An online home-appliance brand needs a robot vacuum and mop with a self-emptying base. Its buyers have hard floors, low rugs, pets and little time. They want rooms cleaned in orderly rows, day or night, and no contact with dust for weeks. The robot must pass under sofas, turn between chair legs and cross door bars. The base stands in a hallway and plugs into a European wall socket.

The product travels by parcel, so it must survive a dropped carton. Most returns in this trade come from hair-bound brushes, missed docking and robots stuck on sills, so these count for more than extra functions.

The maker moulds and assembles plastic appliances. Assembly is by hand with ordinary screwdrivers, and nobody on the line has time to adjust or match pieces.

| Need | Target or limit |
|---|---|
| Yearly volume | 100,000 |
| Robot, without soft bristles | 390 mm across, 110 mm high at most |
| Base | 260 wide, 190 deep, 310 mm high at most |
| Robot and base together | 8 kg at most |
| Payload, dirt and water | 0.35 kg |
| Robot holds | 0.25 l dirt and 0.2 l water at least |
| Base stores | 2 l of dirt at least |
| Suction, robot | 2,600 Pa |
| Base supply | 230 V, 950 W |
| Travel speed | 0.25 m/s at least |
| Door bars crossed | 12 mm |
| Cleaning on one charge, normal setting | 100 minutes |
| Docks when off line by | 4 mm |
| Hair cleared from all brushes | without tools |
| Drop in its carton | 0.8 m |
| Safety | IEC 60335-2-2; any light it sends out safe for the eyes |

**Design reasoning**

## What the house and the parcel demand

Three load cases lead. At a door bar of 12 mm, a wheel must lift its share of the robot. During emptying, the base stands under 0.2 bar of vacuum. In the carton, if the cushion stops an 0.8 m fall within 20 mm, everything sees 0.8 / 0.02 = 40 g.

I estimate 2.9 kg for the robot, which leaves 4.1 kg of the specified 6.98 kg for the base, both still to be weighed.

## A low disc that sees in the dark

Orderly rows at night call for ranging, not a camera. A bought class 1 laser unit goes on top. Its turret brings the height from 79 to 97 mm, inside the 110 mm limit. The body is 345 mm wide and about 349 mm long, so it turns on the spot between chair legs.

The wheels stand on the centre line, with a caster in front and the tank at the rear. The eight-cell pack, 0.4 kg, lies close behind the caster. Putting it equally far behind the axle would move the centre of mass back by 0.4 × 165 / 2.9 = 23 mm. I estimate that centre at only 16 mm ahead of the axle, so the robot would sit on its tail.

## Emptying through the back

A port under the robot would need a base plate for it to drive on, and in front of a tower 157 mm deep the limit of 190 mm leaves only 33 mm for one. So the tank has a port in its flat rear wall, shut by a silicone flap. The robot backs into a bay against a foam seal.

In the base, the bag lies above the turbine. The bag lifts out of the top, and the 1.24 kg motor stays low. Below z 99 the motor's shroud narrows to 85 mm, to pass behind the bay. The base is 228 mm wide and 281 mm high.

The vacuum presses on about 28,000 mm² of lid: 0.02 N/mm² × 28,000 = 560 N. Hence the lid's rib grid with a liner cemented on it, and the ribs on the chamber's floor and flat back wall.

## Wheels that climb

Each wheel is 68 mm across and hangs on an arm that pivots 60 mm ahead of the axle. The arm swings 23.5 degrees and drops the wheel 25 mm. A spring pulling 9.7 N at a lever of 42 mm gives 9.7 × 42 / 60 = 6.8 N at the wheel.

A 3 W motor at 6,000 rpm gives 4.8 mN m. The 67.5:1 gearing makes that 0.32 N m before losses, against 0.2 N m rated at the wheel. Speed is 6,000 / 67.5 × 0.214 m = 19 m/min, or 0.32 m/s. Two equal stages would need a 99-tooth wheel on a 12-tooth pinion. At module 0.8 that is 79 mm, larger than the tyre, so there are three stages. Acetal runs on nylon at every mesh.

For a 12 mm bar the lever is √(34² − 22²) = 26 mm. With half of the full robot's 32 N on the wheel that takes 0.42 N m, under the 0.5 N m peak. Grip is less certain: a wheel climbing unaided needs a friction of 26 / 22 = 1.2. The tyre therefore has staggered blocks. The chassis's front edge, caster fork, covers and mop plate are ramped to lift the body first.

## Brushes, air and water

The main roller floats on two arms. A 14 W motor at 12,000 rpm drives it through 9.3:1: 11 mN m × 9.3 = 0.10 N m before losses, against 0.07 N m rated. The guard unsnaps, the roller slides 4.4 mm off its hexagon, and it drops out.

One side brush sweeps ahead of the roller. A screw would call for a screwdriver whenever hair is cleared, so two nylon fingers in the hub's neck snap into a groove in the shaft. Each takes about 7 N to bend by the 0.28 mm that frees it. With friction on the 45 degree flanks, the hub comes off at about 2 × 7 × 1.5 = 21 N. The fingers lie 0.7 mm deep in the neck, where wound hair can't clamp them. A bellows links the moving housing to the tank. Air then passes a foam, a pleated filter and a duct to a bought blower rated 2,600 Pa. The outlet of about 400 mm² slightly exceeds the fan's eye of 380 mm².

A small peristaltic pump feeds four holes in the mop plate through a gutter that forks twice, so the four ways are equally long. Three springs of 1.1 N and the plate's own weight press the cloth down.

## Pieces for hard tools and quick hands

At 100,000 a year nearly every shell, gear and lever is injection moulded. That asks for draft of about half a degree or more and walls of 2 to 3.5 mm in the larger shells. Most covers and shells are ABS. The chassis is PC-ABS V0, and the mains housings and bag chamber are ABS V0. Tank, windows and the duct's clear cover are PC. Bellows, flaps and fill plug are pressed silicone. Foams are die-cut, and the charging contacts are stamped from phosphor bronze.

Almost nothing is adjusted on the line. Moulded corners place the wheel carriers. Cheeks aim the bumper's light gates, the rear receivers and the wall and mop sensors, which on their single screws would otherwise be aimed by eye. The bag's collar passes 0.6 mm in front of the bag sensor, which leaves no room for a cheek, so its screw turns it against a stop behind it. Gear covers have one round seat, one slot and one wide seat, so up to 0.3 mm of uneven shrinkage does not jam them.

Motors, fan, laser, pump, pack, mains supply and sensors are bought as tested units.

## Leads and order of building

The main board lies flat in the front half, with 26 sockets round its edge. Each wheel motor's lead arches over its carrier and pays out as the arm drops. Leads to the top shell and bumper have slack, so they are plugged in before these close.

Sensors and levers go into the chassis first, followed by caster, wheel modules, roller housing and pack. Fan, pump, board and laser come next, then top shell and bumper. Roller, guard, side brush and tank go in last and come out first. In the base, the upper tower is held 120 mm up while three leads are plugged in.

## Verdicts and weak spots

- Robot size: met, 349 mm across and 97 mm high.
- Base size: met, 228 × about 169 × 281 mm, over hinges and front panel.
- Mass: met by estimate, 7.0 kg, under the limit of 8 kg.
- Payload of 0.35 kg: to be tested. It lies 115 mm behind the axle, so without the mop the centre of mass stays only (2.9 × 16 − 0.35 × 115) / 3.25 = 2 mm ahead of the axle, and a brisk start could lift the nose. The controller must limit the start, or mass move forward.
- Tank: met, about 0.32 l of dirt and 0.21 l of water to the brim. The filling neck traps about 0.008 l of air, which still leaves 0.2 l.
- Base store: not shown. Inside, the bag is about 20,300 mm² × 102 mm = 2.1 l, and may clog before 2 l; then the chamber must grow taller. Whether six full tanks last for weeks depends on the daily dirt, to be measured.
- Suction: the blower is rated 2,600 Pa, with nothing spare for filter and duct; what is left at the roller is to be tested. If the target counts there, a stronger blower is needed.
- Base supply: met at 230 V and 950 W, if charging pauses while the turbine runs.
- Speed: to be tested. It is 0.32 m/s at rated motor speed, but the drag of mop, roller and rugs is not yet measured.
- Door bars: to be tested for grip. The bumper's band clears 15 mm; anything higher counts as an obstacle. If blocks and ramps don't make up for missing friction, the wheels must grow.
- Run time: missed at the drives' ratings, and to be tested at the normal setting. The pack holds 14.4 × 5.2 = 75 Wh. The drives' ratings add up to about 49 W, which gives 92 minutes even without motor losses, so the normal setting must average 45 W or less, boards included. In that setting the controller must therefore run the blower at 0.7 of its speed, which takes 25 × 0.7³ = 8.6 W in place of 25 W. The drives then add up to 32.6 W, and 12.4 W are left for motor losses and boards; measured currents must show whether that is enough or the pack must grow. Rugs then get only 2,600 × 0.7² = 1,270 Pa, half the target, which the buyer has yet to judge.
- Docking: met. The charging faces allow 5.5 mm each way, and the body clears the bay to about 5 mm.
- Hair: met. The roller and the side brush both come off without a tool. Whether the side brush's snap holds against rug fringes is to be tested.
- Carton drop: to be tested. The turbine alone pulls 1.24 × 9.81 × 40 = 490 N on its mounts. The shroud's three screws, and a cushion that is not drawn yet, must be sized for that.
- Safety: to be tested. The base's housings, bag chamber and motor shroud are V0, the slots over the turbine are 3.7 mm wide, and the laser is class 1. Eye safety of the infrared sensors and beacon needs their emitters' data.
- Assembly: missed with screwdrivers alone. Pressed pins and the tank's weld need a press and a welder, which the maker must be asked for.

I accept some trade-offs. The side brush ends 17 mm short of the robot's flank. Still open is that the cloth cannot lift off a carpet: it needs a lift, or the buyer must agree that the user removes the mop first. The base's lid, fully open, reaches about 42 mm behind the back wall, so the base must be drawn forward to change the bag. Edge gates that face a close neighbour are cut flush.

design.py (build123d, millimetres) builds the pieces and their assembly, and ends with product, the parts list, where each made piece names the folder of its shop programs. Its other words: bodies: what moves as one, the first standing still; joins: how the copies of a body hold; joints: a tree, each at 0 in the pose drawn; stops: copies that meet at the end of a range; couples: gears, screws, belts and cables; followers: pushed along until they touch; rolls: how it runs on the floor; springs: their two ends; cables: drawn only; order: each copy with the way it comes from, and how far; show: about six seconds of the product at work; along: threaded on before the wire is fixed; bends: pressed aside as the other moves; limbs: a latch, tab or flap that bends as part of its piece; yearly: how many are made in a year; spec: the ratings, loads, sizes and flows of such a product; drives: what moves each axis; tools: tool points with their payload. Part 1 of 4:

FILE: design.py
"""Laser-guided robot vacuum and mop, docked at its self-emptying base. The robot drives toward -y; its left is +x."""
import math
from functools import cache

from build123d import *


# Moulding
DRAFT = 0.6
DEEP_DRAFT = 0.52  # the tall walls of the base
SLOPE = math.tan(math.radians(DRAFT))
DEEP_SLOPE = math.tan(math.radians(DEEP_DRAFT))
LEAD_IN = 0.3
WALL = 2.5
THIN = 1.8  # carriers, ducts and small cases
SPRUE_RELIEF = dict(d=9, depth=0.6)  # room for a sprue's vestige, in the piece that lies on it
SHELL_SPRUE = (0, 45)  # under the panel
CHASSIS_SPRUE = (0, -38)  # under the pivot cover
LARGE = dict(boss=6.0, pilot=2.3, clear=3.2)  # tapping screw 2.9
SMALL = dict(boss=4.6, pilot=1.75, clear=2.5)  # tapping screw 2.2
TINY = dict(boss=4.6, pilot=1.6, clear=2.06)  # tapping screw 2, for the holes of a D2F-size microswitch

# Robot: skin
R_BODY = 172.5
HEIGHT = 97
Z_SKIRT = 12
Z_DECK = 76
Z_CEILING = Z_DECK - WALL
Z_PANEL = 79
R_DECK = 159  # the deck's edge behind the bumper
Z_LEDGE = (70.8, 73.1)  # the bumper's flange slides over this ledge
LEDGE = dict(r=165.7, y=-2)  # it laps the flange by 3.7, and ends the bumper's travel at the top
Z_WALL_SEAM = 68.5  # between rear wall and deck
Y_GAP = 37  # the rear wall begins here
PANEL = dict(half=104, y0=-153, y1=149, side=800, front=156, back=170, corners=(52, 58))
KEYS_Y = (-116, -93)  # power, home
KEY_WIDTH = 20
KEY_TRAVEL = 0.25
Z_KEY_TOE = Z_DECK - 0.5  # free play, so that no key stands pressed
KEY_TOE = dict(half=11.5, y0=-12, y1=9, r=1, thick=1.3)  # from the stem: it lies under the panel at the end and along both sides
TURRET_Y = -11
TURRET_HALF = 37
TURRET_POSTS = [(sx * 25, sy * 25) for sx in (1, -1) for sy in (1, -1)]
Z_COLLAR = 81.5
Z_CAP = 89.5
GRILLE = dict(y=49, z=18, pitch=4, columns=17, rows=11, d=2)
BUMPER_Y = -2.5  # centre of the bumper's arc
BUMPER_END = 28
BUMPER_TRAVEL = 4
R_BUMPER_FLANGE = 161.5
STRIP_ANGLE = 75.5
Z_STRIP = (18, 20)  # its flange under the bumper's edge
Z_LIP = (15.2, 20.5)  # its rubbing band; sills to 15 high pass under it
R_LIP = R_BODY + 2.5
R_STRIP_STOP = 165  # lands on the chassis's wall, and ends the bumper's travel at the bottom
TONGUE = dict(half=8, y=-159.5)  # the strip's; it holds the bumper's nose down
LUG_ANGLES = (-70, -48, -14, 14, 48, 70)
R_LUGS = 168.2
Z_LUGS = (Z_STRIP[1], 27.5)
WINDOW = dict(half=25, z0=30, z1=61, r=8)
OVAL = dict(y=-22, width=23, z0=16, z1=56, depth=8)
TAIL_SENSOR = dict(x=79.5, y=141, z=63, ear=-8.5, window=6)

# Robot: chassis
Z_FLOOR = 10
Z_IN = Z_FLOOR + WALL
Z_SEAT = 21  # top of the short bosses
R_CHASSIS = 163.5
R_FLOOR = 169.6
WELLS = [(side * x, y) for x, y in ((115.7, -106.5), (156.7, 14), (86, 129)) for side in (1, -1)]
Z_WELL = 58
GUIDES = [(side * 150.2, -50) for side in (1, -1)]  # the strip's pegs
GUIDE_D = 4.5
Z_GUIDE = (Z_STRIP[1] + 0.3, Z_STRIP[1] + 2.6)  # the roofs that hold their slots
SILL_RAMP = [(157, Z_FLOOR), (R_STRIP_STOP - 0.3, Z_LIP[0])]  # r from the bumper's centre, z: the front edge lifts the nose on to a sill
FLOOR_RIBS = [((13, -103.5), (13, -112.5)), ((13, -62), (13, -28)), ((75, -77.5), (111, -77.5)), ((101, 53), (159, 53))]
# The pack lies close behind the caster, which keeps the centre of mass ahead of the axle with a full tank.
BATTERY = dict(half=73, y0=-101.7, y1=-63.7, z0=10.1, z1=48.1)  # eight 18650 cells, 131 long, and an end cap with protection board and connector
Z_BATTERY_ROOF = 51
BATTERY_HOLE = (67.5, -82.7)  # over the end cap
COVER_SCREWS = [(side * x, y) for x, y in ((28, -52.5), (61, -113)) for side in (1, -1)]
PIVOT_COVER_SCREWS = [(side * 50, -37) for side in (1, -1)]
CLIFFS = [(side * x, y, side * turn) for x, y, turn in ((50, -144, 199), (123, -82, 56)) for side in (1, -1)]  # the front pair looks down 20 ahead of the caster
CLIFF_EAR = 11.5
WALL_SENSOR_X = 153
WALL_SENSOR_SCREW = -15  # from the sensor's middle, along y
SPEAKER = (95, -95)
LEVER_PIVOT = (33, -148)
LEVER_TIP = (31, -8.5)  # from the pivot
LEVER_SWING = 8
LEVER_SPRING = (19, 0, 23)  # from the pivot: x, and the y of both its ends
Z_LEVER = 28
OPTO_Y = -119
SENSOR_CHEEKS = dict(gap=8.1, thick=1.2, length=4, lap=2)  # they aim each light gate and each tail, wall and mop sensor, which has one screw
CONTACT = dict(x=84, y=146, z0=13, z1=27.5, width=16, tab=10, sheet=0.5, bend=1.5, screw=6)
HALL_SWITCHES = dict(tank=(4, 62.9), mop=(-81, 86))
HALL_EAR = -7.5  # along y

# Drive wheels. In a gear case's own frame x runs to the rear, y up and z outward.
WHEEL_R = 34
WHEEL_WIDTH = 20
TREADS = 20
X_GEAR_CASE = 126.5
ARM_PIVOT = (-60, -15)
PIVOT_BORE = 3.1
ARM_HOOK = (-56, 27)
ARM_FINGER = (-62, 33.5)
ARM_DROP = 23.5
SPRING_X = 133
SPRING_POST_Y = 17.5
SPRING_PEG = 4.2
PEG_LIP = dict(reach=2.8, width=2.4, thick=1.5)  # it keeps the spring's hook on the peg
Z_HORN_PEG = 9.6
SPRING_POST = 7  # high
CASE_FLOOR = 2
CASE_DEPTH = 11.6
COVER_THICK = 1.6
COVER_SPIGOT = 0.8  # the screw bosses enter the cover: the first locates it, the second clocks it, and the third stands free
COVER_SEAT = SMALL["boss"] + 0.08
COVER_PAD = 7.2  # round that seat
COVER_FLOAT = 0.3  # each way at the second and third boss, for the two mouldings' unlike shrinkage
Z_BUSH_SEAT, Z_BUSH_SHOULDER = -2, 1
Z_GEARS = (2.15, 6.8, 11.45)  # the two planes of wheels lie between these
Z_PIN_BOSS = (1.3, 4)  # floor of a gear pin's hole, and top of its boss
Z_HUBS = Z_PIN_BOSS[1] + 0.15
GEAR_GATE = dict(r=3.4, hub=8.6, groove=(4.5, 9.2), depth=0.6)  # a gear on a pin is gated outside its thrust face, and the vestige runs in a groove
FIRST = (0.5, 12, 48)  # module, pinion, wheel
SECOND = (0.6, 12, 54)
THIRD = (0.8, 12, 45)
SHIFT = 0.3  # profile shift of the pinions
WHEEL_MOTOR = (-52, 6)
WHEEL_CASE_SCREWS = [(-10.5, -18.9), (-38, 13.8), (21.8, 0)]
CARRIER = dict(x_motor=88.5, x0=104, x1=143.2, y0=-67, y_motor=-31, y1=37.5, roof=55.2)
CARRIER_SCREWS = [(97, -71.6), (147.8, -6), (123, 42.1)]
WHEEL_LEAD_SLOT = (CARRIER["x_motor"] + 10, -46, 16, 8)  # x, y, length, width: it passes the lead's plug, a JST PHR-6
DROP_SWITCH = (116.5, -33.5)  # the horn trips it in the last 4 mm of the wheel's drop
Z_DROP_SWITCH = 61.5
SWITCH_HOLES = (3.25, -3.25)
SWITCH_HINGE = (-5.2, 4.6)
SWITCH_SWING = 14

# Caster
CASTER_Y = -130
CASTER_TRAIL = 6
CASTER_R = 10
Z_CASTER_ROOF = 30
Z_CASTER_BOSS = 40

# Main roller
ROLLER_Y, ROLLER_Z = 31, 20
ROLLER_R = 20
ROLLER_X = (-80.3, 80.3)  # its flanges; 171 long with the bearing cap
ROLLER_SLIDE = 4.4  # with the guard off, it slides off its hexagon and drops out
X_BEARING = ROLLER_X[1] + ROLLER_SLIDE + 0.6
CORE_D = 20
ROW = dict(vee=3.6, groove=3, rail=1.4, top=13.4)  # the grooves for bristle strips and blades
TROUGH_R = 22
X_ROLLER_CASE = -83
X_TROUGH_END = 98.2
Z_GUARD = (2.5, 5)
FLOAT_PIVOT = (-31, 12.6)
FLOAT_ANGLE = 4.7  # 5 mm up at the roller
FLOAT_DROP = 2  # 2.2 mm down: on a flat floor the bristles carry the housing
Y_FLOAT_STOP = -3
ARM_X = 72
HOOK_X = 50
THROAT = dict(half=31, z0=22, z1=40)
ROLLER_POCKET = dict(half=99.5, y0=-26.5, y1=58, roof=57.5)
Z_ROLLER_ROOF = ROLLER_POCKET["roof"] + WALL
ROLLER_LEAD_HOLE = (-26, -14)
ROLLER_LEAD_D = 10  # it passes the lead's plug, a JST XHP-2
IDLER_TEETH, ROLLER_TEETH = 40, 28
ROLLER_MOTOR = (38, 15)  # in the gear case's frame: x forward, y up
ROLLER_CASE_EARS = [(37, -7.4), (-20, 19)]
ROLLER_CASE_SCREWS = [(11, -6.5), (28, 27.5), (-4, 12)]

# Side brush
BRUSH = (-84, -122)
BRUSH_R = 71
BRUSH_PHASE = 195
BRUSH_MOTOR = (-11, 26)  # from the brush's axis
BRUSH_EARS = [(16, -1), (-19, 4)]

# Laser, fan, pump and boards
Z_LASER = 66
LASER_MOTOR_Y = -44  # from the turret's axis
LASER_SCREWS = [(side * x, y) for x, y in ((38, -9), (30, 31)) for side in (1, -1)]
Z_BELT = 71
PULLEYS = (27, 4.5)
FAN = (105, 91)
FAN_R = 29.5
Z_FAN = (30, 52.5)
FAN_EYE = 22
FAN_LUGS = [(3.5, -35.5), (-6, 35)]
OUTLET = dict(y0=79, y1=114, z0=54.4, z1=66.4, collar=4)  # from the tank to the fan: 400 mm2, a little more than the fan's eye
X_DUCT = 74.8
PUMP = (-108, 82)
PUMP_EARS = (-13, 13)
NOZZLE = (-90, 114)
Z_BOARD = 56.4
BOARD_THICK = 1.6
BOARD_OUTLINE = [(16, -48), (81, -48), (81, -58.5), (68, -58.5), (68, -118), (40, -140), (-40, -140), (-68, -118), (-68, -58.5), (-81, -58.5), (-81, -48), (-16, -48), (-16, -71), (16, -71)]
BOARD_SCREWS = [(side * x, y) for x, y in ((46, -66), (48, -114)) for side in (1, -1)]
SOCKETS = {  # the middle of each socket's mouth, and the way that it faces
    "left wheel": (68, -67, 0), "left drop": (68, -80, 0), "left wall": (68, -91, 0), "left cliff": (68, -102, 0), "speaker": (68, -112, 0),
    "right wheel": (-68, -67, 180), "right drop": (-68, -80, 180), "right wall": (-68, -91, 180), "right cliff": (-68, -102, 180), "side brush": (-68.5, -112, 180),
    "fan": (25, -48, 90), "dock": (38, -48, 90), "battery": (51, -48, 90), "laser": (-26, -48, 90), "roller": (-40, -48, 90), "pump": (-51, -48, 90),
    "tank": (63.5, -48, 90), "left tail": (74, -48, 90), "mop": (-63.5, -48, 90), "right tail": (-74, -48, 90),
    "left nose cliff": (33, -140, -90), "left bump": (21, -140, -90), "keys": (6, -140, -90), "nose": (-8, -140, -90), "right bump": (-21, -140, -90), "right nose cliff": (-33, -140, -90)}
SOCKET_PEG = (SOCKETS["battery"][0], SOCKETS["battery"][1] - 4.6)  # Micro-Fit 3.0
Z_KEY_BOARD = 66
KEY_BOARD = (-18, 18, -128, -83)
KEY_BOARD_SCREWS = [(side * 13.5, -104.5) for side in (1, -1)]

# Tank and mop
TANK_HALF = 72
TANK_FRONT = 68.7
TANK_WALL = 2
Z_TANK = (12.6, 67.5, 69.5)  # underside, weld seam, top
TANK_BACK = 166.5  # flat, for the base's seal
Y_BAY = 68
X_BAY = 71.8
PARTITION = [(-37, 69.5), (-37, 92), (-14, 103), (-14, 138), (-25, 148), (-25, 166)]
FILTER_WELL = (13.5, 69.8, 74, 146)
Z_FILTER = 42.8
FILL = (-48, 110)
PLUG_TAB = dict(half=5, reach=19)
TANK_MAGNET = (HALL_SWITCHES["tank"][0], 75.8)
VALVE = (-55, 63.4)  # x, z
PORT = dict(half=15, z0=18.5, z1=35)
FLAP_STUDS = [(-10, 38.5), (10, 38.5)]
INLET_STUDS = [(x, 43.5) for x in (-22, 0, 22)]
INLET_SWING = 60
LATCH = dict(half=8, y0=119, root=130, z=63, screw=124, barb=155, tail=171.2)
GRIP = dict(half=13, y0=151, z=48.5)  # thumb room round the latch's paddle
MOP_PEGS = [(-56, 91), (56, 91), (0, 144)]
MOP_FLOAT = (-2, 2.4)
MOP_BUSH = (3.3, 7, 3)  # bore, outside, length
MOP_OUTLETS = 60  # apart
Z_MOP = (0, 3.5, 5.5)  # cloth, plate, the plate's top
R_MOP = 163

# Base
BASE = dict(half=114, y0=127, y1=284, side=3000, front=290, back=1200, corners=(20, 16))
BASE_HEIGHT = 281
Z_LID = 270
Z_SEAM = 145
Z_SOLE = 3
BASE_WALL = 3.5
VACUUM_WALL = 3  # bag chamber and motor shroud
FASCIA = (183, 129)  # the lower front's seam: y, z
DOCK_R = 175.5
Z_DOCK = 81
RECESS = dict(half=64, y=143, z=122)
BEACON_WINDOWS = [(-58, -18), (-14, 14), (18, 58)]
Z_BEACON_WINDOWS = (87, 104)
FRONT_PANEL = dict(half=98, z0=120, z1=267, r=26, thick=2.4)
DIMPLES = dict(pitch=5, half=82, z0=133, z1=246, across=(1.6, 3.2), depth=0.4)  # they shrink toward the edge of their field
PANEL_PEGS = [(side * 60, z) for z in (165, 245) for side in (1, -1)]
LIGHT = dict(half=9, z=257, height=4)
FINGER_NOTCH = (19, 6.5)
# Inside and behind the base
PIN_Y, PIN_Z = 158, 20
BASE_WELLS = [(side * x, y) for x, y in ((96, 184), (93, 259)) for side in (1, -1)]
FEET = [(side * x, y) for x, y in ((100, 168), (76, 268)) for side in (1, -1)]
SEAL = dict(half=29, z0=13, z1=45.5, y0=165, y1=182, width=3.5, thick=4)
MOUTH_HALF = SEAL["half"] + 1.5
RISER = (-78, 222)
RISER_D = 36
Z_RISER = (34, 146.5)
RISER_SOCKET = 10  # deep, at each end
DUCT_SCREWS = [(MOUTH_HALF + 2.9, 190), (-56, 240.5)]
DUCT_COVER_SCREWS = [(-4, 228), (-50, 192)]
TURBINE = (0, 221.5)
Z_TURBINE = (57.5, 144)
MOTOR_SEAL_THICK = 5  # squeezed to 3.5
Z_SHROUD = (51, 139.5)
SHROUD_ANGLES = (30, 150, 270)
Z_CHAMBER = (147.5, 150, 266.5)
WALL_RIBS = range(-84, 85, 24)  # x, up the chamber's back wall
CHAMBER_RIBS = [((-90, 158), (90, 158)), ((0, 138.5), (0, 168.5)), ((35, 141), (35, 181.5)), ((-35, 141), (-35, 181.5)), ((70, 147), (70, 272)), ((53, 221.5), (103, 221.5)),
                ((-70, 147), (-70, 202.5)), ((-70, 241.5), (-70, 272))]  # under its floor
GUARD_SLOTS = dict(radii=(8, 13.5, 19, 24.5), width=3.7)  # over the turbine: too narrow for a child's finger
LID_PROP = (10.4, 12.6)  # insets of the lid's rib that enters the chamber and holds its rim out
HOLDER_SCREWS = [(-3, -27.5), (-3, 27.5)]
BAG_SLOT = (21.1, 25.4)  # from the riser's axis: the holder's face and its lips
Z_BAG_MOUTH = 222
BAG_SENSOR = (-49.5, 222)
BAG_SENSOR_EAR = -9
BAG_LEAD_HOLE = (-50, 190)
HINGE_X = 70
HINGE_Y = BASE["y1"] + 3.2
LID_OPEN = 100
SUPPLY = (60, 226)
SUPPLY_EARS = (-35, 35)
CORD = (24, 22)  # x, z
CORD_FLATS = 8.6
CORD_CLAMP = dict(y=267, apart=16, gap=4.4)  # on a cord of 5.6
PLUG_Z = 16
EXHAUST = dict(x=-66, pitch=6, count=11, z0=16, z1=56)
BEACON_BOARD = (-52, 52, 149, 171)
BEACON_SOCKETS = dict(supply=25, dock=9, lamp=-9, bag=-24)  # along its rear edge
Z_BEACON_BOARD = 90
BEACON_SCREWS = [(side * 47, 160) for side in (1, -1)]

SIDEWAYS = Plane.YZ  # sketch in y and z, depth along x
FRONTWAYS = Plane.XZ  # sketch in x and z, depth along -y
FAR = 400


# Outlines and features that the pieces share

def polygon(points, r=0):
    face = Face(Wire.make_polygon(points))
    face = face if face.normal_at().Z > 0 else Face(Wire.make_polygon(points[::-1]))
    return face.fillet_2d(r, face.vertices()) if r else face


def rect(x0, x1, y0, y1, r=0):
    return polygon([(x0, y0), (x1, y0), (x1, y1), (x0, y1)], r)


def around(x, y, width, depth, r=0):
    return rect(x - width / 2, x + width / 2, y - depth / 2, y + depth / 2, r)


def disc(d, x=0, y=0):
    return Face(Wire.make_circle(d / 2, Plane((x, y, 0))))


def discs(d, points):
    return [disc(d, *point) for point in points]


def polar(r, angle, centre=(0, 0)):
    return centre[0] + r * math.cos(math.radians(angle)), centre[1] + r * math.sin(math.radians(angle))


def hexagon(across):
    return polygon([polar(across / math.sqrt(3), 60 * k) for k in range(6)])


def shifted(points, by):
    return [(x + by[0], y + by[1]) for x, y in points]


def heading(a, b):
    return math.degrees(math.atan2(b[1] - a[1], b[0] - a[0]))


def meet(a, ra, b, rb):
    """The point ra from a and rb from b, to the left of the line from a to b."""
    d = math.dist(a, b)
    return polar(ra, heading(a, b) + math.degrees(math.acos((ra * ra + d * d - rb * rb) / (2 * ra * d))), a)


def band(*circles):
    """The outline of a band stretched round circles (x, y, r)."""
    reach = lambda c, angle: c[0] * math.cos(angle) + c[1] * math.sin(angle) + c[2]
    touched = [max(circles, key=lambda c: reach(c, math.radians(k / 2 + 0.1))) for k in range(720)]
    ring = [c for k, c in enumerate(touched) if c != touched[k - 1]]
    runs = [(a, b, heading(a, b) - math.degrees(math.acos((a[2] - b[2]) / math.dist(a[:2], b[:2])))) for a, b in zip(ring, ring[1:] + ring[:1])]
    edges = []
    for (a, b, out), (_, _, on) in zip(runs, runs[1:] + runs[:1]):
        edges.append(Edge.make_line(polar(a[2], out, a), polar(b[2], out, b)))
        edges.append(Edge.make_three_point_arc(*(polar(b[2], out + share * ((on - out) % 360), b) for share in (0, 0.5, 1))))
    return Face(Wire(edges))


def barrel(half, y0, y1, side, front, back, corners, inset=0):
    """Four bowed sides of the given radii, with round front and rear corners."""
    middle = (y0 + y1) / 2
    flank = ((half - side, middle), side - inset)
    fore, aft = meet((0, y0 + front), front - inset, *flank), meet(*flank, (0, y1 - back), back - inset)
    across = lambda p: (-p[0], p[1])
    arcs = [(across(fore), (0, y0 + inset), fore), (fore, (half - inset, middle), aft), (aft, (0, y1 - inset), across(aft)), (across(aft), (inset - half, middle), across(fore))]
    face = Face(Wire([Edge.make_three_point_arc(*arc) for arc in arcs]))
    for r, y in zip(corners, (fore[1], aft[1])):
        face = face.fillet_2d(max(r - inset, 2), [v for v in face.vertices() if abs(v.Y - y) < 1e-4])
    return face


def sector(r0, r1, angle, y=0):
    """Part of a ring, reaching the angle to each side of the nose."""
    outer, inner = ([polar(r, -90 + a, (0, y)) for a in (-angle, 0, angle)] for r in (r1, r0))
    return Face(Wire([Edge.make_three_point_arc(*outer), Edge.make_line(outer[2], inner[2]), Edge.make_three_point_arc(*inner[::-1]), Edge.make_line(inner[0], outer[0])]))


def rib(points, width):
    """A strip of that width along a line of points."""
    ways = [heading(a, b) for a, b in zip(points, points[1:])]
    turns = list(zip(ways[:1] + ways, ways + ways[-1:]))
    edge = lambda side: [polar(width / 2 / math.cos(math.radians(b - a) / 2), (a + b) / 2 + side * 90, p) for p, (a, b) in zip(points, turns)]
    return polygon(edge(-1) + edge(1)[::-1])


def both(face):
    """An outline and its twin across the centre line."""
    return [face, face.mirror(Plane.YZ)]


def drafted(outlines, start, end, draft=DRAFT, plane=Plane.XY):
    """Prisms that have their outlines at start and narrow toward end."""
    root, way, solids = plane.offset(start), plane.z_dir * math.copysign(1, end - start), []
    for outline in outlines if isinstance(outlines, list) else [outlines]:
        for face in outline.faces():
            solid = Solid.extrude(root.location * face, way * abs(end - start))
            walls = [f for f in solid.faces() if abs(f.normal_at().dot(way)) < 0.5]
            solids.append(solid.draft(walls, Plane(root.origin, z_dir=way), draft) if draft else solid)
    return solids


def prism(outline, start, end, draft=0, plane=Plane.XY):
    return drafted(outline, start, end, draft, plane)[0]


def pad(outlines, start, end, draft=DRAFT, plane=Plane.XY):
    add(drafted(outlines, start, end, draft, plane))


def pocket(outlines, start, end, draft=DRAFT, plane=Plane.XY):
    add(drafted(outlines, start, end, draft, plane), mode=Mode.SUBTRACT)


def plate(outlines, start, end, plane=Plane.XY):
    pad(outlines, start, end, 0, plane)


def pierce(outlines, start, end, plane=Plane.XY):
    pocket(outlines, start, end, 0, plane)


def bosses(points, root, top, screw=LARGE, depth=None):
    """Bosses for tapping screws, each with its pilot hole and a lead-in."""
    way = math.copysign(1, root - top)
    pad(discs(screw["boss"] + 2 * SLOPE * abs(top - root), points), root, top)
    pilots(points, top, top + way * (depth or abs(top - root)), screw)


def bores(d, points, mouth, floor, slope=0):
    """Round holes along z, each with a lead-in at its mouth."""
    r, inward = d / 2, math.copysign(LEAD_IN, floor - mouth)
    cutter = Solid.revolve(turned([(0, mouth), (r + LEAD_IN, mouth), (r, mouth + inward), (r - slope * abs(floor - mouth), floor), (0, floor)]), 360, Axis.Z)
    add([Pos(*point) * cutter for point in points], mode=Mode.SUBTRACT)


def pilots(points, mouth, floor, screw=LARGE):
    bores(screw["pilot"], points, mouth, floor, DEEP_SLOPE)


def posts(points, top, screw=LARGE):
    """Tall bosses on the chassis, cored from below."""
    pad(discs(screw["boss"] + 2.2, points), Z_IN, top)
    pocket(discs(screw["boss"] - 1.2, points), Z_FLOOR, top - 11)
    pilots(points, top, top - 9.5, screw)


def sensor_cheeks(x, y, root, face, gap=SENSOR_CHEEKS["gap"], thick=SENSOR_CHEEKS["thick"], alone=False):
    """A rib at each side of a sensor, and of its twin across the centre line unless it stands alone; they reach past the face that it turns to their root."""
    c = SENSOR_CHEEKS
    ribs = [around(x + side * (gap + thick) / 2, y, thick, c["length"]) for side in (1, -1)]
    pad([twin for cheek in ribs for twin in ([cheek] if alone else both(cheek))], root, face + math.copysign(c["lap"], face - root))


def turned(points, rounds=()):
    """A half section (r, z) to revolve about z; rounds: (corner's number, radius)."""
    face = polygon(points)
    for k, r in rounds:
        face = face.fillet_2d(r, [min(face.vertices(), key=lambda v: math.dist((v.X, v.Y), points[k]))])
    return Plane.XZ.location * face


def teeth(module, count, shift=0.0):
    """A spur gear of 20 degrees, with a tooth on +x and a backlash of 0.14 module in the pair."""
    pressure = math.radians(20)
    pitch = module * count / 2
    base, tip, root = pitch * math.cos(pressure), pitch + module * (1 + shift), pitch - module * (1.25 - shift)
    involute = lambda r: math.tan(a := math.acos(min(base / r, 1))) - a
    half = lambda r: math.degrees(module * (math.pi / 2 + 2 * shift * math.tan(pressure) - 0.07) / (2 * pitch) + involute(pitch) - involute(r))
    start = max(base, root)
    radii, edges = (start, start + 0.4 * (tip - start), tip), []
    for k in range(count):
        at, step = 360 * k / count, 360 / count
        rise, fall = [polar(r, at - half(r)) for r in radii], [polar(r, at + half(r)) for r in radii[::-1]]
        gap = [polar(root, at + half(start)), polar(root, at + step - half(start))]
        edges += [Edge.make_three_point_arc(*rise), Edge.make_line(rise[2], fall[0]), Edge.make_three_point_arc(*fall), Edge.make_line(*gap)]
        if start > root:
            edges += [Edge.make_line(fall[2], gap[0]), Edge.make_line(gap[1], polar(start, at + step - half(start)))]
    return Face(Wire(edges))


def centres(module, *counts):
    return module * sum(counts) / 2


def tip_radius(module, count):
    return module * (count / 2 + 1)


def meshing(driver, angle, count, driven, driven_count):
    """The angle at which a driven gear stands when its driver stands at the given one."""
    way = heading(driver, driven)
    return way + 180 + 180 / driven_count - (angle - way) * count / driven_count


def base_outline(inset):
    return barrel(**BASE, inset=inset)


def base_inset(z):
    """How far the tower's skin lies inside the lid's rim at that height."""
    return 0.6 + (Z_LID - z) * DEEP_SLOPE


# Places that follow from the sizes
LUGS = [polar(R_LUGS, angle - 90, (0, BUMPER_Y)) for angle in LUG_ANGLES]
AT_KEYS = [Pos(0, y) * Rot(0, 0, turn) for y, turn in zip(KEYS_Y, (0, 180))]
WHEEL_SECOND = (-centres(*THIRD), 0)
WHEEL_FIRST = meet(WHEEL_SECOND, centres(*SECOND), WHEEL_MOTOR, centres(*FIRST))
ROLLER_FIRST = polar(centres(*FIRST), 215, ROLLER_MOTOR)
IDLER = meet((0, 0), centres(SECOND[0], IDLER_TEETH, ROLLER_TEETH), ROLLER_FIRST, centres(*SECOND[:2], IDLER_TEETH))
WHEEL_MOTOR_SCREWS = [polar(8.5, heading(WHEEL_MOTOR, WHEEL_FIRST) + turn, WHEEL_MOTOR) for turn in (90, -90)]  # 370 motor: M3, 17 apart
ROLLER_MOTOR_SCREWS = [polar(8, heading(ROLLER_MOTOR, ROLLER_FIRST) + turn, ROLLER_MOTOR) for turn in (90, -90)]  # 385 motor: M2.5, 16 apart
Z_PIVOT_TUBE = (-10, CARRIER["x1"] - X_GEAR_CASE - 0.4)
PIVOT_Y, PIVOT_Z = ARM_PIVOT[0], WHEEL_R + ARM_PIVOT[1]
Z_CARRIER = CARRIER["roof"] + THIN
Z_TROUGH = ROLLER_Z + TROUGH_R + 2.3
Y_TROUGH = (ROLLER_Y - TROUGH_R - 2.3, ROLLER_Y + TROUGH_R + 2.3)
CONTACT_SCREWS = [(side * CONTACT["x"], CONTACT["y"] - CONTACT["screw"]) for side in (1, -1)]
LEVER_POSTS = [(side * LEVER_PIVOT[0], LEVER_PIVOT[1]) for side in (1, -1)]
OPTO_SCREWS = [(side * LEVER_PIVOT[0], OPTO_Y + 6) for side in (1, -1)]
WALL_SENSOR_SCREWS = [(side * WALL_SENSOR_X, OVAL["y"] + WALL_SENSOR_SCREW) for side in (1, -1)]
CLIFF_SCREWS = [polar(-math.copysign(CLIFF_EAR, x), turn, (x, y)) for x, y, turn in CLIFFS]
PUMP_SCREWS = [(PUMP[0] + x, PUMP[1]) for x in PUMP_EARS]
SUPPLY_SCREWS = [(SUPPLY[0], SUPPLY[1] + y) for y in SUPPLY_EARS]
BAG_SENSOR_SCREW = (BAG_SENSOR[0], BAG_SENSOR[1] + BAG_SENSOR_EAR)
DROP_SWITCH_PEG, DROP_SWITCH_SCREW = shifted([(x, 0) for x in SWITCH_HOLES], DROP_SWITCH)
SHROUD_SCREWS = [polar(60, angle, TURBINE) for angle in SHROUD_ANGLES]
TAIL_SCREWS = [(side * TAIL_SENSOR["x"], TAIL_SENSOR["y"] + TAIL_SENSOR["ear"]) for side in (1, -1)]
Z_TAIL_EAR = TAIL_SENSOR["z"] + 3
HALL_PLACES = [(*HALL_SWITCHES["tank"], Z_ROLLER_ROOF), (*HALL_SWITCHES["mop"], Z_IN)]
CLAMP_SCREWS = [(CORD[0] + side * CORD_CLAMP["apart"] / 2, CORD_CLAMP["y"]) for side in (1, -1)]
Z_CORD_CLAMP = CORD[1] + CORD_CLAMP["gap"] / 2
OVAL_ANGLE = math.degrees(math.acos((BUMPER_Y - OVAL["y"]) / (R_BODY - WALL)))  # from the nose
Z_CASE_SCREWS = CASE_DEPTH + COVER_SPIGOT + COVER_THICK
Z_BASE_FLOOR = Z_SOLE + BASE_WALL
Z_KEY_SWITCH = Z_KEY_BOARD + BOARD_THICK


# The robot's skin

def skirt_radius(z):
    return R_BODY - (z - Z_SKIRT) * SLOPE


def key_outline(grow=0):
    return band(*((0, y, KEY_WIDTH / 2 + grow) for y in KEYS_Y))


def key_toe(grow=0):
    return rect(-KEY_TOE["half"] - grow, KEY_TOE["half"] + grow, KEY_TOE["y0"] - grow, KEY_TOE["y1"] + grow, KEY_TOE["r"] + grow)


def turret_outline(inset=0):
    return barrel(TURRET_HALF, -TURRET_HALF, TURRET_HALF, 110, 110, 110, (25, 25), inset)


def shell_notches():
    """Where the skirt is left out: for the bumper, the tank and the charging contacts."""
    contact = rect(TANK_HALF - 2, CONTACT["x"] + CONTACT["width"] / 2 + 2, CONTACT["y"] - 10, CONTACT["y"] + 30)
    return [prism(rect(-FAR, FAR, -FAR, Y_GAP + 0.7), 0, Z_LEDGE[0], DRAFT), prism(rect(-TANK_HALF - 1.2, TANK_HALF + 1.2, 140, FAR), 0, Z_TANK[2] + 0.5, DRAFT),
            *drafted(both(contact), 0, CONTACT["z1"] + 3)]


def deck_relief():
    """Where the bumper's flange lies in place of the deck."""
    return polygon([(-FAR, -FAR), (FAR, -FAR), (FAR, Y_GAP), (169, Y_GAP), (150, 2), (-150, 2), (-169, Y_GAP), (-FAR, Y_GAP)]) - disc(2 * R_DECK)


def grille_holes():
    return [disc(GRILLE["d"], GRILLE["y"] + i * GRILLE["pitch"], GRILLE["z"] + k * GRILLE["pitch"]) for i in range(GRILLE["columns"]) for k in range(GRILLE["rows"])]


def shell_room():
    return turned([(0, 0), (skirt_radius(0) - WALL, 0), (skirt_radius(72) - WALL, 72), (154, Z_CEILING), (0, Z_CEILING)], [(2, 3.5)])


@cache
def make_top_shell():
    ledge = turned([(0, Z_LEDGE[0]), (LEDGE["r"], Z_LEDGE[0]), (LEDGE["r"], Z_LEDGE[1] - 0.5), (LEDGE["r"] - 1, Z_LEDGE[1]), (0, Z_LEDGE[1])])
    with BuildPart() as shell:
        revolve(turned([(0, Z_SKIRT), (R_BODY, Z_SKIRT), (skirt_radius(Z_WALL_SEAM), Z_WALL_SEAM), (skirt_radius(Z_WALL_SEAM) - 0.5, Z_WALL_SEAM), (skirt_radius(74.5) - 0.5, 74.5),
                        (154, Z_DECK), (0, Z_DECK)], [(4, 6)]), Axis.Z)
        revolve(shell_room(), Axis.Z, mode=Mode.SUBTRACT)
        # The rear wall turns inward at each of its ends.
        pad(both((disc(2 * R_BODY - 3) - disc(2 * R_CHASSIS + 0.8)) & rect(0, FAR, Y_GAP - 3, Y_GAP + 3)), Z_LEDGE[0], Z_SKIRT)
        add(shell_notches(), mode=Mode.SUBTRACT)
        bosses(WELLS, Z_CEILING, Z_WELL, depth=14.5)
        pierce(deck_relief(), Z_LEDGE[0], Z_DECK)
        add(Pos(0, LEDGE["y"]) * Solid.revolve(ledge, 360, Axis.Z) & prism(rect(-FAR, FAR, -FAR, Y_GAP) - disc(2 * R_DECK - 5), 0, Z_DECK))
        plate((disc(2 * R_DECK - 0.2) - disc(2 * R_DECK - 5)) & rect(-FAR, FAR, -FAR, Y_GAP), Z_LEDGE[1], Z_CEILING + 0.5)
        # Under the deck
        bosses(KEY_BOARD_SCREWS, Z_CEILING, Z_KEY_SWITCH, SMALL)
        pad([*both(around(40, 110, 1.5, 80)), around(0, LATCH["barb"] + 1.2, 30, 2)], Z_CEILING + 0.5, Z_TANK[2] + 0.5)
        bosses(TAIL_SCREWS, Z_CEILING, Z_TAIL_EAR, SMALL, 6.2)
        sensor_cheeks(TAIL_SENSOR["x"], TAIL_SENSOR["y"] + 1, Z_CEILING, TAIL_SENSOR["z"] + 5)
        pierce(both(disc(TAIL_SENSOR["window"], TAIL_SENSOR["x"], TAIL_SENSOR["z"])), -TAIL_SENSOR["y"], -R_BODY, FRONTWAYS)
        pierce([disc(62, 0, TURRET_Y), *discs(SMALL["clear"], shifted(TURRET_POSTS, (0, TURRET_Y)))], Z_CEILING, Z_DECK)
        pierce([key_outline(0.3), *(at * key_toe(0.5) for at in AT_KEYS)], Z_CEILING, Z_DECK)
        for side in (1, -1):
            pierce(grille_holes(), side * 120, side * R_BODY, SIDEWAYS)
    return shell.part


@cache
def make_top_panel():
    """Gloss panel, taped to the deck. Its dots are printed."""
    with BuildPart() as panel:
        plate(barrel(**PANEL), Z_DECK, Z_PANEL)
        chamfer(panel.edges().group_by(Axis.Z)[-1], 1.2)
        pierce([Pos(0, TURRET_Y) * turret_outline(-2.2), key_outline(0.1)], Z_DECK, Z_PANEL)
        pierce(disc(SPRUE_RELIEF["d"], *SHELL_SPRUE), Z_DECK, Z_DECK + SPRUE_RELIEF["depth"])
    return panel.part


@cache
def make_key():
    """Half of the pill; its toe is trapped under the panel."""
    reach = (KEYS_Y[1] - KEYS_Y[0]) / 2 - 0.15
    outline = lambda inset: band((0, 0, KEY_WIDTH / 2 - inset), (0, 30, KEY_WIDTH / 2 - inset)) & rect(-FAR, FAR, -FAR, reach + 0.15 - inset)
    with BuildPart() as key:
        pad(outline(0.15), Z_KEY_TOE, Z_PANEL - 0.1, 1)
        pad(key_toe(), Z_KEY_TOE, Z_KEY_TOE - KEY_TOE["thick"], 1)
        pocket(outline(1.6), Z_KEY_TOE - KEY_TOE["thick"], Z_PANEL - 1.6, 1)
        pad(disc(2.6), Z_PANEL - 1.6, Z_KEY_SWITCH + 4.3)
    return key.part


@cache
def make_turret_collar():
    with BuildPart() as collar:
        plate(turret_outline(-2), Z_DECK, Z_PANEL)
        pad(turret_outline(-2), Z_PANEL, Z_COLLAR, 40)
        pocket(turret_outline(0.2) - disc(66.6), Z_DECK, Z_PANEL + 0.3)
        pad(discs(5.4, TURRET_POSTS), Z_PANEL + 0.3, Z_DECK)
        pocket(disc(61.6), Z_DECK, Z_COLLAR)
        pocket(discs(SMALL["clear"] + 0.1, TURRET_POSTS), Z_DECK, Z_COLLAR)
    return collar.part


@cache
def make_turret_cap():
    with BuildPart() as cap:
        pad(turret_outline(), Z_CAP, HEIGHT, 1.5)
        fillet(cap.edges().group_by(Axis.Z)[-1], 2)
        pierce(turret_outline(3), HEIGHT - 1.2, HEIGHT)
        pocket(turret_outline(2), Z_CAP, HEIGHT - 3.2, 1.5)
        bosses(TURRET_POSTS, HEIGHT - 3.2, Z_COLLAR, SMALL)
    return cap.part


@cache
def make_turret_inlay():
    with BuildPart() as inlay:
        plate(turret_outline(3.4), 0, 1.2)
        chamfer(inlay.edges().group_by(Axis.Z)[-1], 0.4)
    return inlay.part


def bumper_ring(inset, z0, z1):
    """The bumper's outer cone, less the inset."""
    return prism(disc(2 * (skirt_radius(z0) - inset), 0, BUMPER_Y), z0, z1, DRAFT)


def window_outline(grow=0):
    return rect(-WINDOW["half"] - grow, WINDOW["half"] + grow, WINDOW["z0"] - grow, WINDOW["z1"] + grow, WINDOW["r"] + grow)


def oval_outline(at=OVAL["y"], grow=0):
    r = OVAL["width"] / 2
    return band((at, OVAL["z0"] + r, r + grow), (at, OVAL["z1"] - r, r + grow))


Z_FLANGE = Z_LEDGE[1] + 0.2


def bumper_end():
    return prism(rect(-FAR, FAR, BUMPER_END - 0.7, FAR), 0, Z_DECK + 1, DRAFT)


@cache
def make_bumper():
    top = Z_DECK - 0.3
    section = [(R_BODY, Z_SKIRT), (skirt_radius(top - 1), top - 1), (R_BUMPER_FLANGE + 4, top), (R_BUMPER_FLANGE, top), (R_BUMPER_FLANGE, Z_FLANGE),
               (skirt_radius(Z_FLANGE) - WALL, Z_FLANGE), (R_BODY - WALL, Z_SKIRT)]
    low, high = Z_LUGS
    with BuildPart() as bumper:
        revolve(Pos(0, BUMPER_Y) * Rot(0, 0, 90) * turned(section, [(1, 3.5)]), Axis((0, BUMPER_Y, 0), (0, 0, 1)))
        add(bumper_end(), mode=Mode.SUBTRACT)
        pierce(both(polygon([(150, -9), (168.6, 25), (168.6, 40), (150, 40)])), Z_LEDGE[1] - 0.2, Z_DECK)
        pierce(sector(150, 180, STRIP_ANGLE + 0.1, BUMPER_Y), 0, low)
        add([prism(disc(SMALL["boss"] + 0.4, *lug), low, high + 1, -DRAFT) - prism(polygon([(lug[1] - 5, high + 0.5), (lug[1] + 5, high - 0.5), (lug[1] + 5, 30), (lug[1] - 5, 30)]), -FAR, FAR, 0, SIDEWAYS) for lug in LUGS])
        pilots(LUGS, low, high - 1.6, SMALL)
        pierce(window_outline(), 150, 190, FRONTWAYS)
        pierce(oval_outline(), -190, 190, SIDEWAYS)
    return bumper.part


STRIP_UNDERSIDE = [(R_LIP - 3.5, Z_STRIP[0]), (R_LIP - 2, Z_LIP[0])]


@cache
def make_bumper_strip():
    """Shuts the bumper on the chassis from below. It is the rubbing band and the face that takes a knock; its tongue and tabs hold the bumper down, and its pegs only guide."""
    (low, high), (x, y) = Z_STRIP, GUIDES[0]
    section = turned([(R_STRIP_STOP, low), *STRIP_UNDERSIDE, (R_LIP, Z_LIP[0]), (R_LIP - 0.2, Z_LIP[1]), (R_BODY + 0.2, Z_LIP[1]), (R_BODY + 0.1, high), (R_STRIP_STOP, high)])
    tabs = [rect(-TONGUE["half"], TONGUE["half"], -FAR, TONGUE["y"], 2), *both(rect(x - 2.5, FAR, y - 3.3, y + 3, 2))]
    with BuildPart() as strip:
        revolve(Pos(0, BUMPER_Y) * Rot(0, 0, -90 - STRIP_ANGLE) * section, Axis((0, BUMPER_Y, 0), (0, 0, 1)), 2 * STRIP_ANGLE)
        plate([tab & disc(2 * R_STRIP_STOP + 2, 0, BUMPER_Y) for tab in tabs], low, high)
        plate(discs(GUIDE_D, GUIDES), high, Z_GUIDE[1])
        pierce(discs(SMALL["clear"], LUGS), low, high)
    return strip.part


WINDOW_PEGS = [(side * 9, 45) for side in (1, -1)]
Y_NOSE_SENSOR = -169.4


@cache
def make_front_window():
    """Infrared-clear pane; its flange is cemented behind the bumper, and two pegs carry the docking sensor."""
    with BuildPart() as window:
        add((bumper_ring(0.3, 20, 70) - bumper_ring(WALL + 0.02, 19, 71)) & prism(window_outline(-0.15), 150, 190, 0, FRONTWAYS))
        add((bumper_ring(WALL + 0.02, 20, 70) - bumper_ring(WALL + 1.4, 19, 71)) & prism(window_outline(2.5), 150, 190, 0, FRONTWAYS))
        plate(discs(4, WINDOW_PEGS), -Y_NOSE_SENSOR, 171.5, FRONTWAYS)
        plate(discs(1.9, WINDOW_PEGS), -Y_NOSE_SENSOR - 2.4, -Y_NOSE_SENSOR, FRONTWAYS)
    return window.part


@cache
def make_side_window():
    """The sunken, infrared-clear pane behind each oval; its flange is cemented inside the bumper. It is built at the nose."""
    skin = R_BODY - BUMPER_Y
    with BuildPart() as window:
        add((bumper_ring(WALL + 0.02, 10, 70) - bumper_ring(WALL + 1.4, 9, 71)) & prism(oval_outline(0, 2.5), 150, 190, 0, FRONTWAYS))
        add(prism(oval_outline(0, 1.5), skin - WALL, skin - OVAL["depth"], 12, FRONTWAYS) & bumper_ring(WALL + 0.6, 10, 70))
        pocket(oval_outline(0), skin - WALL, skin - OVAL["depth"] + 1.4, 12, FRONTWAYS)
    return window.part


# The chassis and what it carries

def roller_pocket(grow):
    half = ROLLER_POCKET["half"] + grow
    return rect(-half, half, ROLLER_POCKET["y0"] - grow, ROLLER_POCKET["y1"] + grow, 3.5 + grow) + rect(-X_BAY - grow, X_BAY + grow, 40, Y_BAY - WALL + grow)


def battery_pocket(grow):
    return rect(-BATTERY["half"] - 1 - grow, BATTERY["half"] + 1 + grow, BATTERY["y0"] - 0.7 - grow, BATTERY["y1"] + 0.7 + grow, 2 + grow)


def throat_outline(grow=0):
    return rect(-THROAT["half"] - grow, THROAT["half"] + grow, THROAT["z0"] - grow, THROAT["z1"] + grow, 5 + grow)


def bay_wall_holes():
    return drafted([throat_outline(), disc(5, *VALVE)], -Y_BAY - 1, -Y_BAY + WALL + 1.5, 0, FRONTWAYS)


def round_the_front(section):
    """A half section swept round the bumper's centre, from one of its pegs to the other."""
    return Pos(0, BUMPER_Y) * Rot(0, 0, 90) * Solid.revolve(turned(section), 360, Axis.Z) & prism(rect(-FAR, FAR, -FAR, GUIDES[0][1]), 0, Z_DECK)


def sill_relief():
    return round_the_front([*SILL_RAMP, (R_BODY, Z_FLOOR)])


def guide_pocket(grow):
    x, y = GUIDES[0]
    return rect(x - 3.7 - grow, R_LIP, y - 4.3 - grow, y + BUMPER_TRAVEL + 4 + grow)


def strip_notches():
    """The strip's tongue and tabs enter them from below."""
    return drafted([rect(-TONGUE["half"] - 2, TONGUE["half"] + 2, -R_LIP, TONGUE["y"] + 1), *both(guide_pocket(0))], Z_FLOOR, Z_GUIDE[0])

@cache
def make_chassis():
    spring_x, spring_end = LEVER_PIVOT[0] + LEVER_SPRING[0], LEVER_PIVOT[1] + LEVER_SPRING[2]
    float_stop = FLOAT_PIVOT[1] + (50 - FLOAT_PIVOT[0]) * math.tan(math.radians(FLOAT_ANGLE)) + (Z_TROUGH - FLOAT_PIVOT[1]) / math.cos(math.radians(FLOAT_ANGLE))
    covers = COVER_SCREWS + PIVOT_COVER_SCREWS
    fence = carrier_outline(THIN + 1.95) - carrier_outline(THIN + 0.15)
    at_cliffs = lambda face: [Pos(x, y) * Rot(0, 0, turn) * face for x, y, turn in CLIFFS]
    (foot, _), (tip, z_tip) = SILL_RAMP
    with BuildPart() as chassis:
        plate(disc(2 * R_CHASSIS) + (disc(2 * R_FLOOR) & rect(-FAR, FAR, Y_GAP + 3.4, FAR)), Z_FLOOR, Z_IN)
        # Front wall, notched for sensors and bumper levers
        pad((disc(2 * R_CHASSIS) - disc(2 * (R_CHASSIS - WALL))) & rect(-FAR, FAR, -FAR, Y_GAP), Z_IN, Z_LEDGE[0] - 0.1)
        pocket([around(0, -165, 40, 20), *both(around(60, -155, 32, 30))], Z_DECK, Z_LEVER - 4)
        pocket(both(around(165, OVAL["y"], 20, 26)), Z_DECK, Z_IN + 2)
        # Ramp for sills, and roofed pockets for the strip's tabs
        ramp = round_the_front([*SILL_RAMP, (tip, z_tip + 0.6), (foot + 3.5, z_tip + 0.6), (foot + 0.3, Z_IN)])
        add(ramp - drafted(both(carrier_outline(THIN + 0.15)), Z_IN, Z_SEAT, -DRAFT))
        pad(both(guide_pocket(1.35) & disc(2 * R_CHASSIS - WALL)), Z_IN, Z_GUIDE[1])
        # Rear rim, below the grilles, and ribs on the floor
        pad(both((disc(2 * R_FLOOR - 1.2) - disc(2 * R_FLOOR - 5.2)) & rect(0, FAR, Y_GAP + 4, 132)), Z_IN, Z_IN + 4)
        pad([rib(line, 1.6) for a, b in FLOOR_RIBS for line in ([a, b], [(-a[0], a[1]), (-b[0], b[1])])], Z_IN, Z_IN + 7, 1)
        # Roofed pockets for roller, battery and caster, and the walls of the tank's bay
        pad(roller_pocket(WALL), Z_IN, Z_ROLLER_ROOF)
        pad(battery_pocket(WALL), Z_IN, Z_BATTERY_ROOF)
        pad(disc(46, 0, CASTER_Y), Z_IN, Z_CASTER_ROOF + WALL)
        pad(disc(9, 0, CASTER_Y), Z_CASTER_ROOF + WALL, Z_CASTER_BOSS)
        pad(both(rect(ARM_X - 10.5, ARM_X + 10.5, FLOAT_PIVOT[0] - 7, ROLLER_POCKET["y0"] - 0.5)), Z_IN, 20.5)
        pad((rect(-X_BAY - WALL, X_BAY + WALL, Y_BAY - WALL - 0.3, FAR) - rect(-X_BAY, X_BAY, Y_BAY, FAR)) & disc(2 * R_FLOOR - 4), Z_IN, Z_CEILING - 2.5)
        pocket(rect(70, 80, OUTLET["y0"] - 3.6, OUTLET["y1"] + 3.6), Z_DECK, OUTLET["z0"] - 3.3)
        # Screw wells, posts and bosses
        pad(discs(11.8, WELLS), Z_IN, Z_WELL)
        pad(discs(13, covers), Z_IN, Z_IN + 3)
        for x, y, z in HALL_PLACES:
            bosses([(x, y + HALL_EAR)], z, z + 5.6, SMALL)
        bosses(shifted(BRUSH_EARS, BRUSH) + PUMP_SCREWS, Z_IN, Z_SEAT)
        bosses(WALL_SENSOR_SCREWS, Z_IN, Z_SEAT, SMALL)
        bosses(CLIFF_SCREWS, Z_IN, Z_IN + 5.6, SMALL)
        bosses(OPTO_SCREWS, Z_IN, Z_LEVER - 5, SMALL)
        sensor_cheeks(LEVER_PIVOT[0], OPTO_Y - 3, Z_IN, Z_LEVER - 5)
        sensor_cheeks(WALL_SENSOR_X, OVAL["y"], Z_IN, Z_IN + 2.5, 10.1, 2)  # thick enough for the outer one to join the front wall
        sensor_cheeks(*HALL_SWITCHES["mop"], Z_IN, Z_IN, alone=True)
        pad(both(rect(CONTACT["x"] - 2.2, CONTACT["x"] + 2.2, CONTACT["y"] - CONTACT["screw"] + 1, CONTACT["y"] - 0.6)), Z_IN, CONTACT["z1"] - 2)
        bosses(CONTACT_SCREWS, Z_IN, CONTACT["z1"] - CONTACT["sheet"], SMALL)
        bosses(BOARD_SCREWS[:2], Z_BATTERY_ROOF, Z_BOARD, SMALL, 6.2)
        bosses(shifted(LASER_SCREWS, (0, TURRET_Y)), Z_ROLLER_ROOF, Z_LASER, SMALL)
        posts(BOARD_SCREWS[2:], Z_BOARD, SMALL)
        posts(shifted(FAN_LUGS, FAN), Z_FAN[1] - 2)
        # Lever posts, spring cradles, and sockets for cliff sensors and speaker
        pad(discs(6.4, LEVER_POSTS), Z_IN, Z_LEVER - 2.1)
        pad(discs(4.5, LEVER_POSTS), Z_LEVER - 2.1, Z_LEVER + 2.2)
        pilots(LEVER_POSTS, Z_LEVER + 2.2, Z_IN + 2, SMALL)
        pad(both(rect(spring_x - 4.6, spring_x + 4.6, spring_end - 4, spring_end + 2.2)), Z_IN, Z_LEVER + 4)
        pocket(both(rect(spring_x - 2.75, spring_x + 2.75, spring_end - 5, spring_end + 0.05)), Z_LEVER + 4, Z_LEVER - 2.6)
        pocket(both(rect(spring_x - 2.6, spring_x + 2.6, spring_end - 2.2, spring_end + 0.2)), Z_FLOOR, Z_LEVER - 4.6)
        plate([*at_cliffs(around(0, 0, 19, 10) - around(0, 0, 16.4, 7.4)), disc(31, *SPEAKER) - disc(28.2, *SPEAKER)], Z_IN, Z_IN + 3)
        # Two corners locate each wheel carrier
        pad([corner for at in ((CARRIER["x_motor"], CARRIER["y0"]), (CARRIER["x1"], CARRIER["y1"])) for corner in both((fence & around(*at, 9, 9)).faces()[0])], Z_IN, Z_IN + 3, 6)
        # From below
        add([sill_relief(), *strip_notches()], mode=Mode.SUBTRACT)
        pocket(roller_pocket(0), Z_FLOOR, ROLLER_POCKET["roof"])
        pad(both(around(20, 49, 10, 2)), ROLLER_POCKET["roof"], float_stop)
        pocket(battery_pocket(0), Z_FLOOR, Z_BATTERY_ROOF - WALL)
        pocket(disc(41.6, 0, CASTER_Y), Z_FLOOR, Z_CASTER_ROOF)
        bores(4.3, [(0, CASTER_Y)], Z_CASTER_ROOF, Z_CASTER_BOSS, DEEP_SLOPE)
        pocket(both(rect(ARM_X - 2.4, ARM_X + 2.4, FLOAT_PIVOT[0] - 4, -20)), Z_FLOOR, 18)
        pocket(both(around(ARM_X, FLOAT_PIVOT[0], 15.6, 5.4)), Z_FLOOR, FLOAT_PIVOT[1] + 2.7)
        pocket(discs(7.8, WELLS), Z_FLOOR, Z_WELL - WALL)
        pierce(discs(LARGE["clear"], WELLS), Z_WELL - WALL, Z_WELL)
        pierce(discs(9.4, covers), Z_FLOOR, Z_FLOOR + 3)
        pad(discs(6.2, covers), Z_IN + 3, Z_SEAT + 2)
        pilots(covers, Z_FLOOR + 3, Z_SEAT + 0.5)
        # Openings
        pierce([rect(-X_BAY + 6, X_BAY - 6, Y_BAY, FAR), *both(rect(CARRIER["x0"], CARRIER["x1"], CARRIER["y0"], CARRIER["y1"], 2)), disc(14, *BRUSH), disc(4, *NOZZLE),
                *at_cliffs(around(0, 0, 13, 5)), *(hole for point in CARRIER_SCREWS for hole in both(disc(LARGE["clear"], *point))),
                *discs(3, [polar(r, 360 * k / count, SPEAKER) for r, count in ((0, 1), (5, 6), (10, 12)) for k in range(count)])], Z_FLOOR, Z_IN)
        pierce([band((x, y + 0.4, GUIDE_D / 2 + 0.4), (x, y + BUMPER_TRAVEL, GUIDE_D / 2 + 1.2)) for x, y in GUIDES], *Z_GUIDE)
        pierce(around(*BATTERY_HOLE, 6, 12, 2), Z_BATTERY_ROOF - WALL, Z_BATTERY_ROOF)
        pierce(disc(ROLLER_LEAD_D, *ROLLER_LEAD_HOLE), ROLLER_POCKET["roof"], Z_ROLLER_ROOF)
        add(bay_wall_holes(), mode=Mode.SUBTRACT)
    return chassis.part


def cover_spigots(points, under):
    """They enter the chassis, and sink the screws' heads."""
    plate(discs(9, points), Z_FLOOR, Z_FLOOR + 3)
    pocket(discs(6.2, points), under, Z_FLOOR + 1, 1)
    pierce(discs(LARGE["clear"], points), Z_FLOOR, Z_FLOOR + 3)


@cache
def make_battery_cover():
    """Its edge is bevelled, so that it slides over a sill."""
    outline = rect(-79, 79, -107.5, -45.5, 6) + [around(x, y + 3, 16, 20, 6) for x, y in COVER_SCREWS[2:]]
    with BuildPart() as cover:
        plate(outline, Z_FLOOR - 0.6, Z_FLOOR)
        pad(outline, Z_FLOOR - 0.6, Z_FLOOR - 2, 50)
        cover_spigots(COVER_SCREWS, Z_FLOOR - 2)
    return cover.part


Z_PIVOT_COVER = (7, 9)


@cache
def make_pivot_cover():
    """Shuts in the roller housing's trunnions; its rear edge is the housing's lower stop."""
    (low, high), outline = Z_PIVOT_COVER, rect(-82, 82, -45, Y_FLOAT_STOP, 4)
    with BuildPart() as cover:
        plate(outline, high - 0.6, high)
        pad(outline, high - 0.6, low, 50)
        plate(rect(-81, 81, -44, FLOAT_PIVOT[0] + 3, 3), high, Z_FLOOR)
        pierce(both(rect(ARM_X - 2.6, ARM_X + 2.6, FLOAT_PIVOT[0] - 2, 0)), high, Z_FLOOR)
        pierce(disc(SPRUE_RELIEF["d"], *CHASSIS_SPRUE), Z_FLOOR, Z_FLOOR - SPRUE_RELIEF["depth"])
        cover_spigots(PIVOT_COVER_SCREWS, low)
    return cover.part


@cache
def make_bumper_lever():
    """Its nose bears on the bumper, its tongue seats the spring, and its vane shades the light gate."""
    x, y = LEVER_SPRING[:2]
    with BuildPart() as lever:
        plate(band((0, 0, 3.2), (*LEVER_TIP, 3)) + rect(x - 3.5, x + 3.5, y - 5, y), -1.5, 1.5)
        plate(disc(8.4), -2, 2)
        plate(rect(x - 1.3, x + 1.3, y, y + 4), -1.3, 1.3)
        plate(rect(-1.6, 1.6, 0, OPTO_Y - LEVER_PIVOT[1] - 2), -0.8, 0.8)
        bores(4.75, [(0, 0)], -2, 2)
    return lever.part


@cache
def make_charging_contact():
    """Its face looks to +y, and its tab lies on z = 0."""
    t, r, drop = CONTACT["sheet"], CONTACT["bend"], CONTACT["z1"] - CONTACT["z0"]
    section = polygon([(0, t - drop), (0, t), (-CONTACT["tab"], t), (-CONTACT["tab"], 0), (-t, 0), (-t, t - drop)])
    for corner, radius in (((0, t), r + t), ((-t, 0), r)):
        section = section.fillet_2d(radius, [min(section.vertices(), key=lambda v: math.dist((v.X, v.Y), corner))])
    with BuildPart() as contact:
        plate(section, -CONTACT["width"] / 2, CONTACT["width"] / 2, SIDEWAYS)
        pierce(disc(SMALL["clear"], 0, -CONTACT["screw"]), 0, t)
    return contact.part


def duct_plan(grow):
    """It narrows from the tank's outlet to a round end over the fan's eye."""
    return band((X_DUCT + 4, (OUTLET["y0"] + OUTLET["y1"]) / 2, (OUTLET["y1"] - OUTLET["y0"]) / 2 + 0.2 + grow), (*FAN, FAN_EYE / 2 + 1.4 + grow))


def duct_bore():
    return prism(rect(OUTLET["y0"], OUTLET["y1"], OUTLET["z0"], OUTLET["z1"], 1.5), X_DUCT, FAN[0] + FAN_EYE, DRAFT, SIDEWAYS) & prism(duct_plan(0) + rect(0, X_DUCT + 4, 0, FAR), 0, Z_DECK)


@cache
def make_fan_duct():
    lugs = shifted(FAN_LUGS, FAN)
    with BuildPart() as duct:
        plate(band((*lugs[0], 4), (*lugs[1], 4), (*FAN, 15)), Z_FAN[1], Z_FAN[1] + THIN)
        pad(duct_plan(2) & rect(X_DUCT, FAR, 0, FAR), Z_FAN[1], OUTLET["z1"] + 2)
        add(duct_bore(), mode=Mode.SUBTRACT)
        pierce([disc(FAN_EYE, *FAN), *discs(LARGE["clear"], lugs)], Z_FAN[1], OUTLET["z0"] + 1)
    return duct.part


def duct_gasket_outline():
    return around(0, 0, OUTLET["y1"] - OUTLET["y0"] + 6.4, OUTLET["z1"] - OUTLET["z0"] + 6.4, 2) - around(0, 0, OUTLET["y1"] - OUTLET["y0"], OUTLET["z1"] - OUTLET["z0"], 1.5)


def cut_sheet(outline, thickness):
    with BuildPart() as sheet:
        plate(outline, 0, thickness)
    return sheet.part


@cache
def make_duct_gasket():
    return cut_sheet(duct_gasket_outline(), 4)


@cache
def make_exhaust_foam():
    return cut_sheet(around(0, 0, 21, 28, 2), 8)


@cache
def make_main_board():
    return cut_sheet(polygon(BOARD_OUTLINE, 1.5) - discs(2.7, BOARD_SCREWS) - disc(3, *SOCKET_PEG), BOARD_THICK)


@cache
def make_key_board():
    return cut_sheet(rect(*KEY_BOARD, 1.5) - discs(2.7, KEY_BOARD_SCREWS), BOARD_THICK)


# Gears and gear cases

def pinion(bore):
    with BuildPart() as gear:
        plate(teeth(*FIRST[:2], SHIFT), 0, 4.3)
        bores(bore, [(0, 0)], 0, 4.3)
    return gear.part


@cache
def make_wheel_pinion():
    return pinion(1.94)


@cache
def make_roller_pinion():
    return pinion(2.24)


def dish(stage, hub, face, floor):
    """Thins a wheel's web between hub and rim."""
    pierce(disc(stage[0] * (stage[2] - 9)) - disc(hub), face, floor)


@cache
def make_first_gear():
    low, middle, high = Z_GEARS
    with BuildPart() as gear:
        plate(teeth(FIRST[0], FIRST[2], -SHIFT), low, middle - 0.5)
        plate(teeth(*SECOND[:2], SHIFT), middle - 0.5, high)
        dish(FIRST, GEAR_GATE["hub"], low, Z_HUBS)
        pierce(disc(5), low, Z_HUBS)
        bores(2.1, [(0, 0)], Z_HUBS, high)
    return gear.part


@cache
def make_second_gear():
    low, middle, high = Z_GEARS
    with BuildPart() as gear:
        plate(teeth(*THIRD[:2], SHIFT), low, middle + 0.5)
        plate(teeth(SECOND[0], SECOND[2], -SHIFT), middle + 0.5, high)
        dish(SECOND, 6, high, high - 2)
        pierce(disc(5), low, Z_HUBS)
        bores(2.1, [(0, 0)], Z_HUBS, high)
    return gear.part


def output_shaft(collar, journal_end, end):
    """Journals for the bush and the cover, and the hexagon that drives."""
    low, high = Z_GEARS[0], Z_GEARS[2]
    pad(disc(collar), low, high)
    plate(disc(4.9), high, CASE_DEPTH + 2.2)
    pad(disc(7.88), low, journal_end, DEEP_DRAFT)
    pad(hexagon(6.6), journal_end, end)


@cache
def make_output_gear():
    low, middle, high = Z_GEARS
    with BuildPart() as gear:
        plate(teeth(THIRD[0], THIRD[2], -SHIFT), low, middle)
        dish(THIRD, 9, middle, middle - 2.2)
        output_shaft(9, -6.5, -13.5)
        pilots([(0, 0)], -13.5, -3)
        pocket(disc(2.6), CASE_DEPTH + 2.2, -1)
    return gear.part
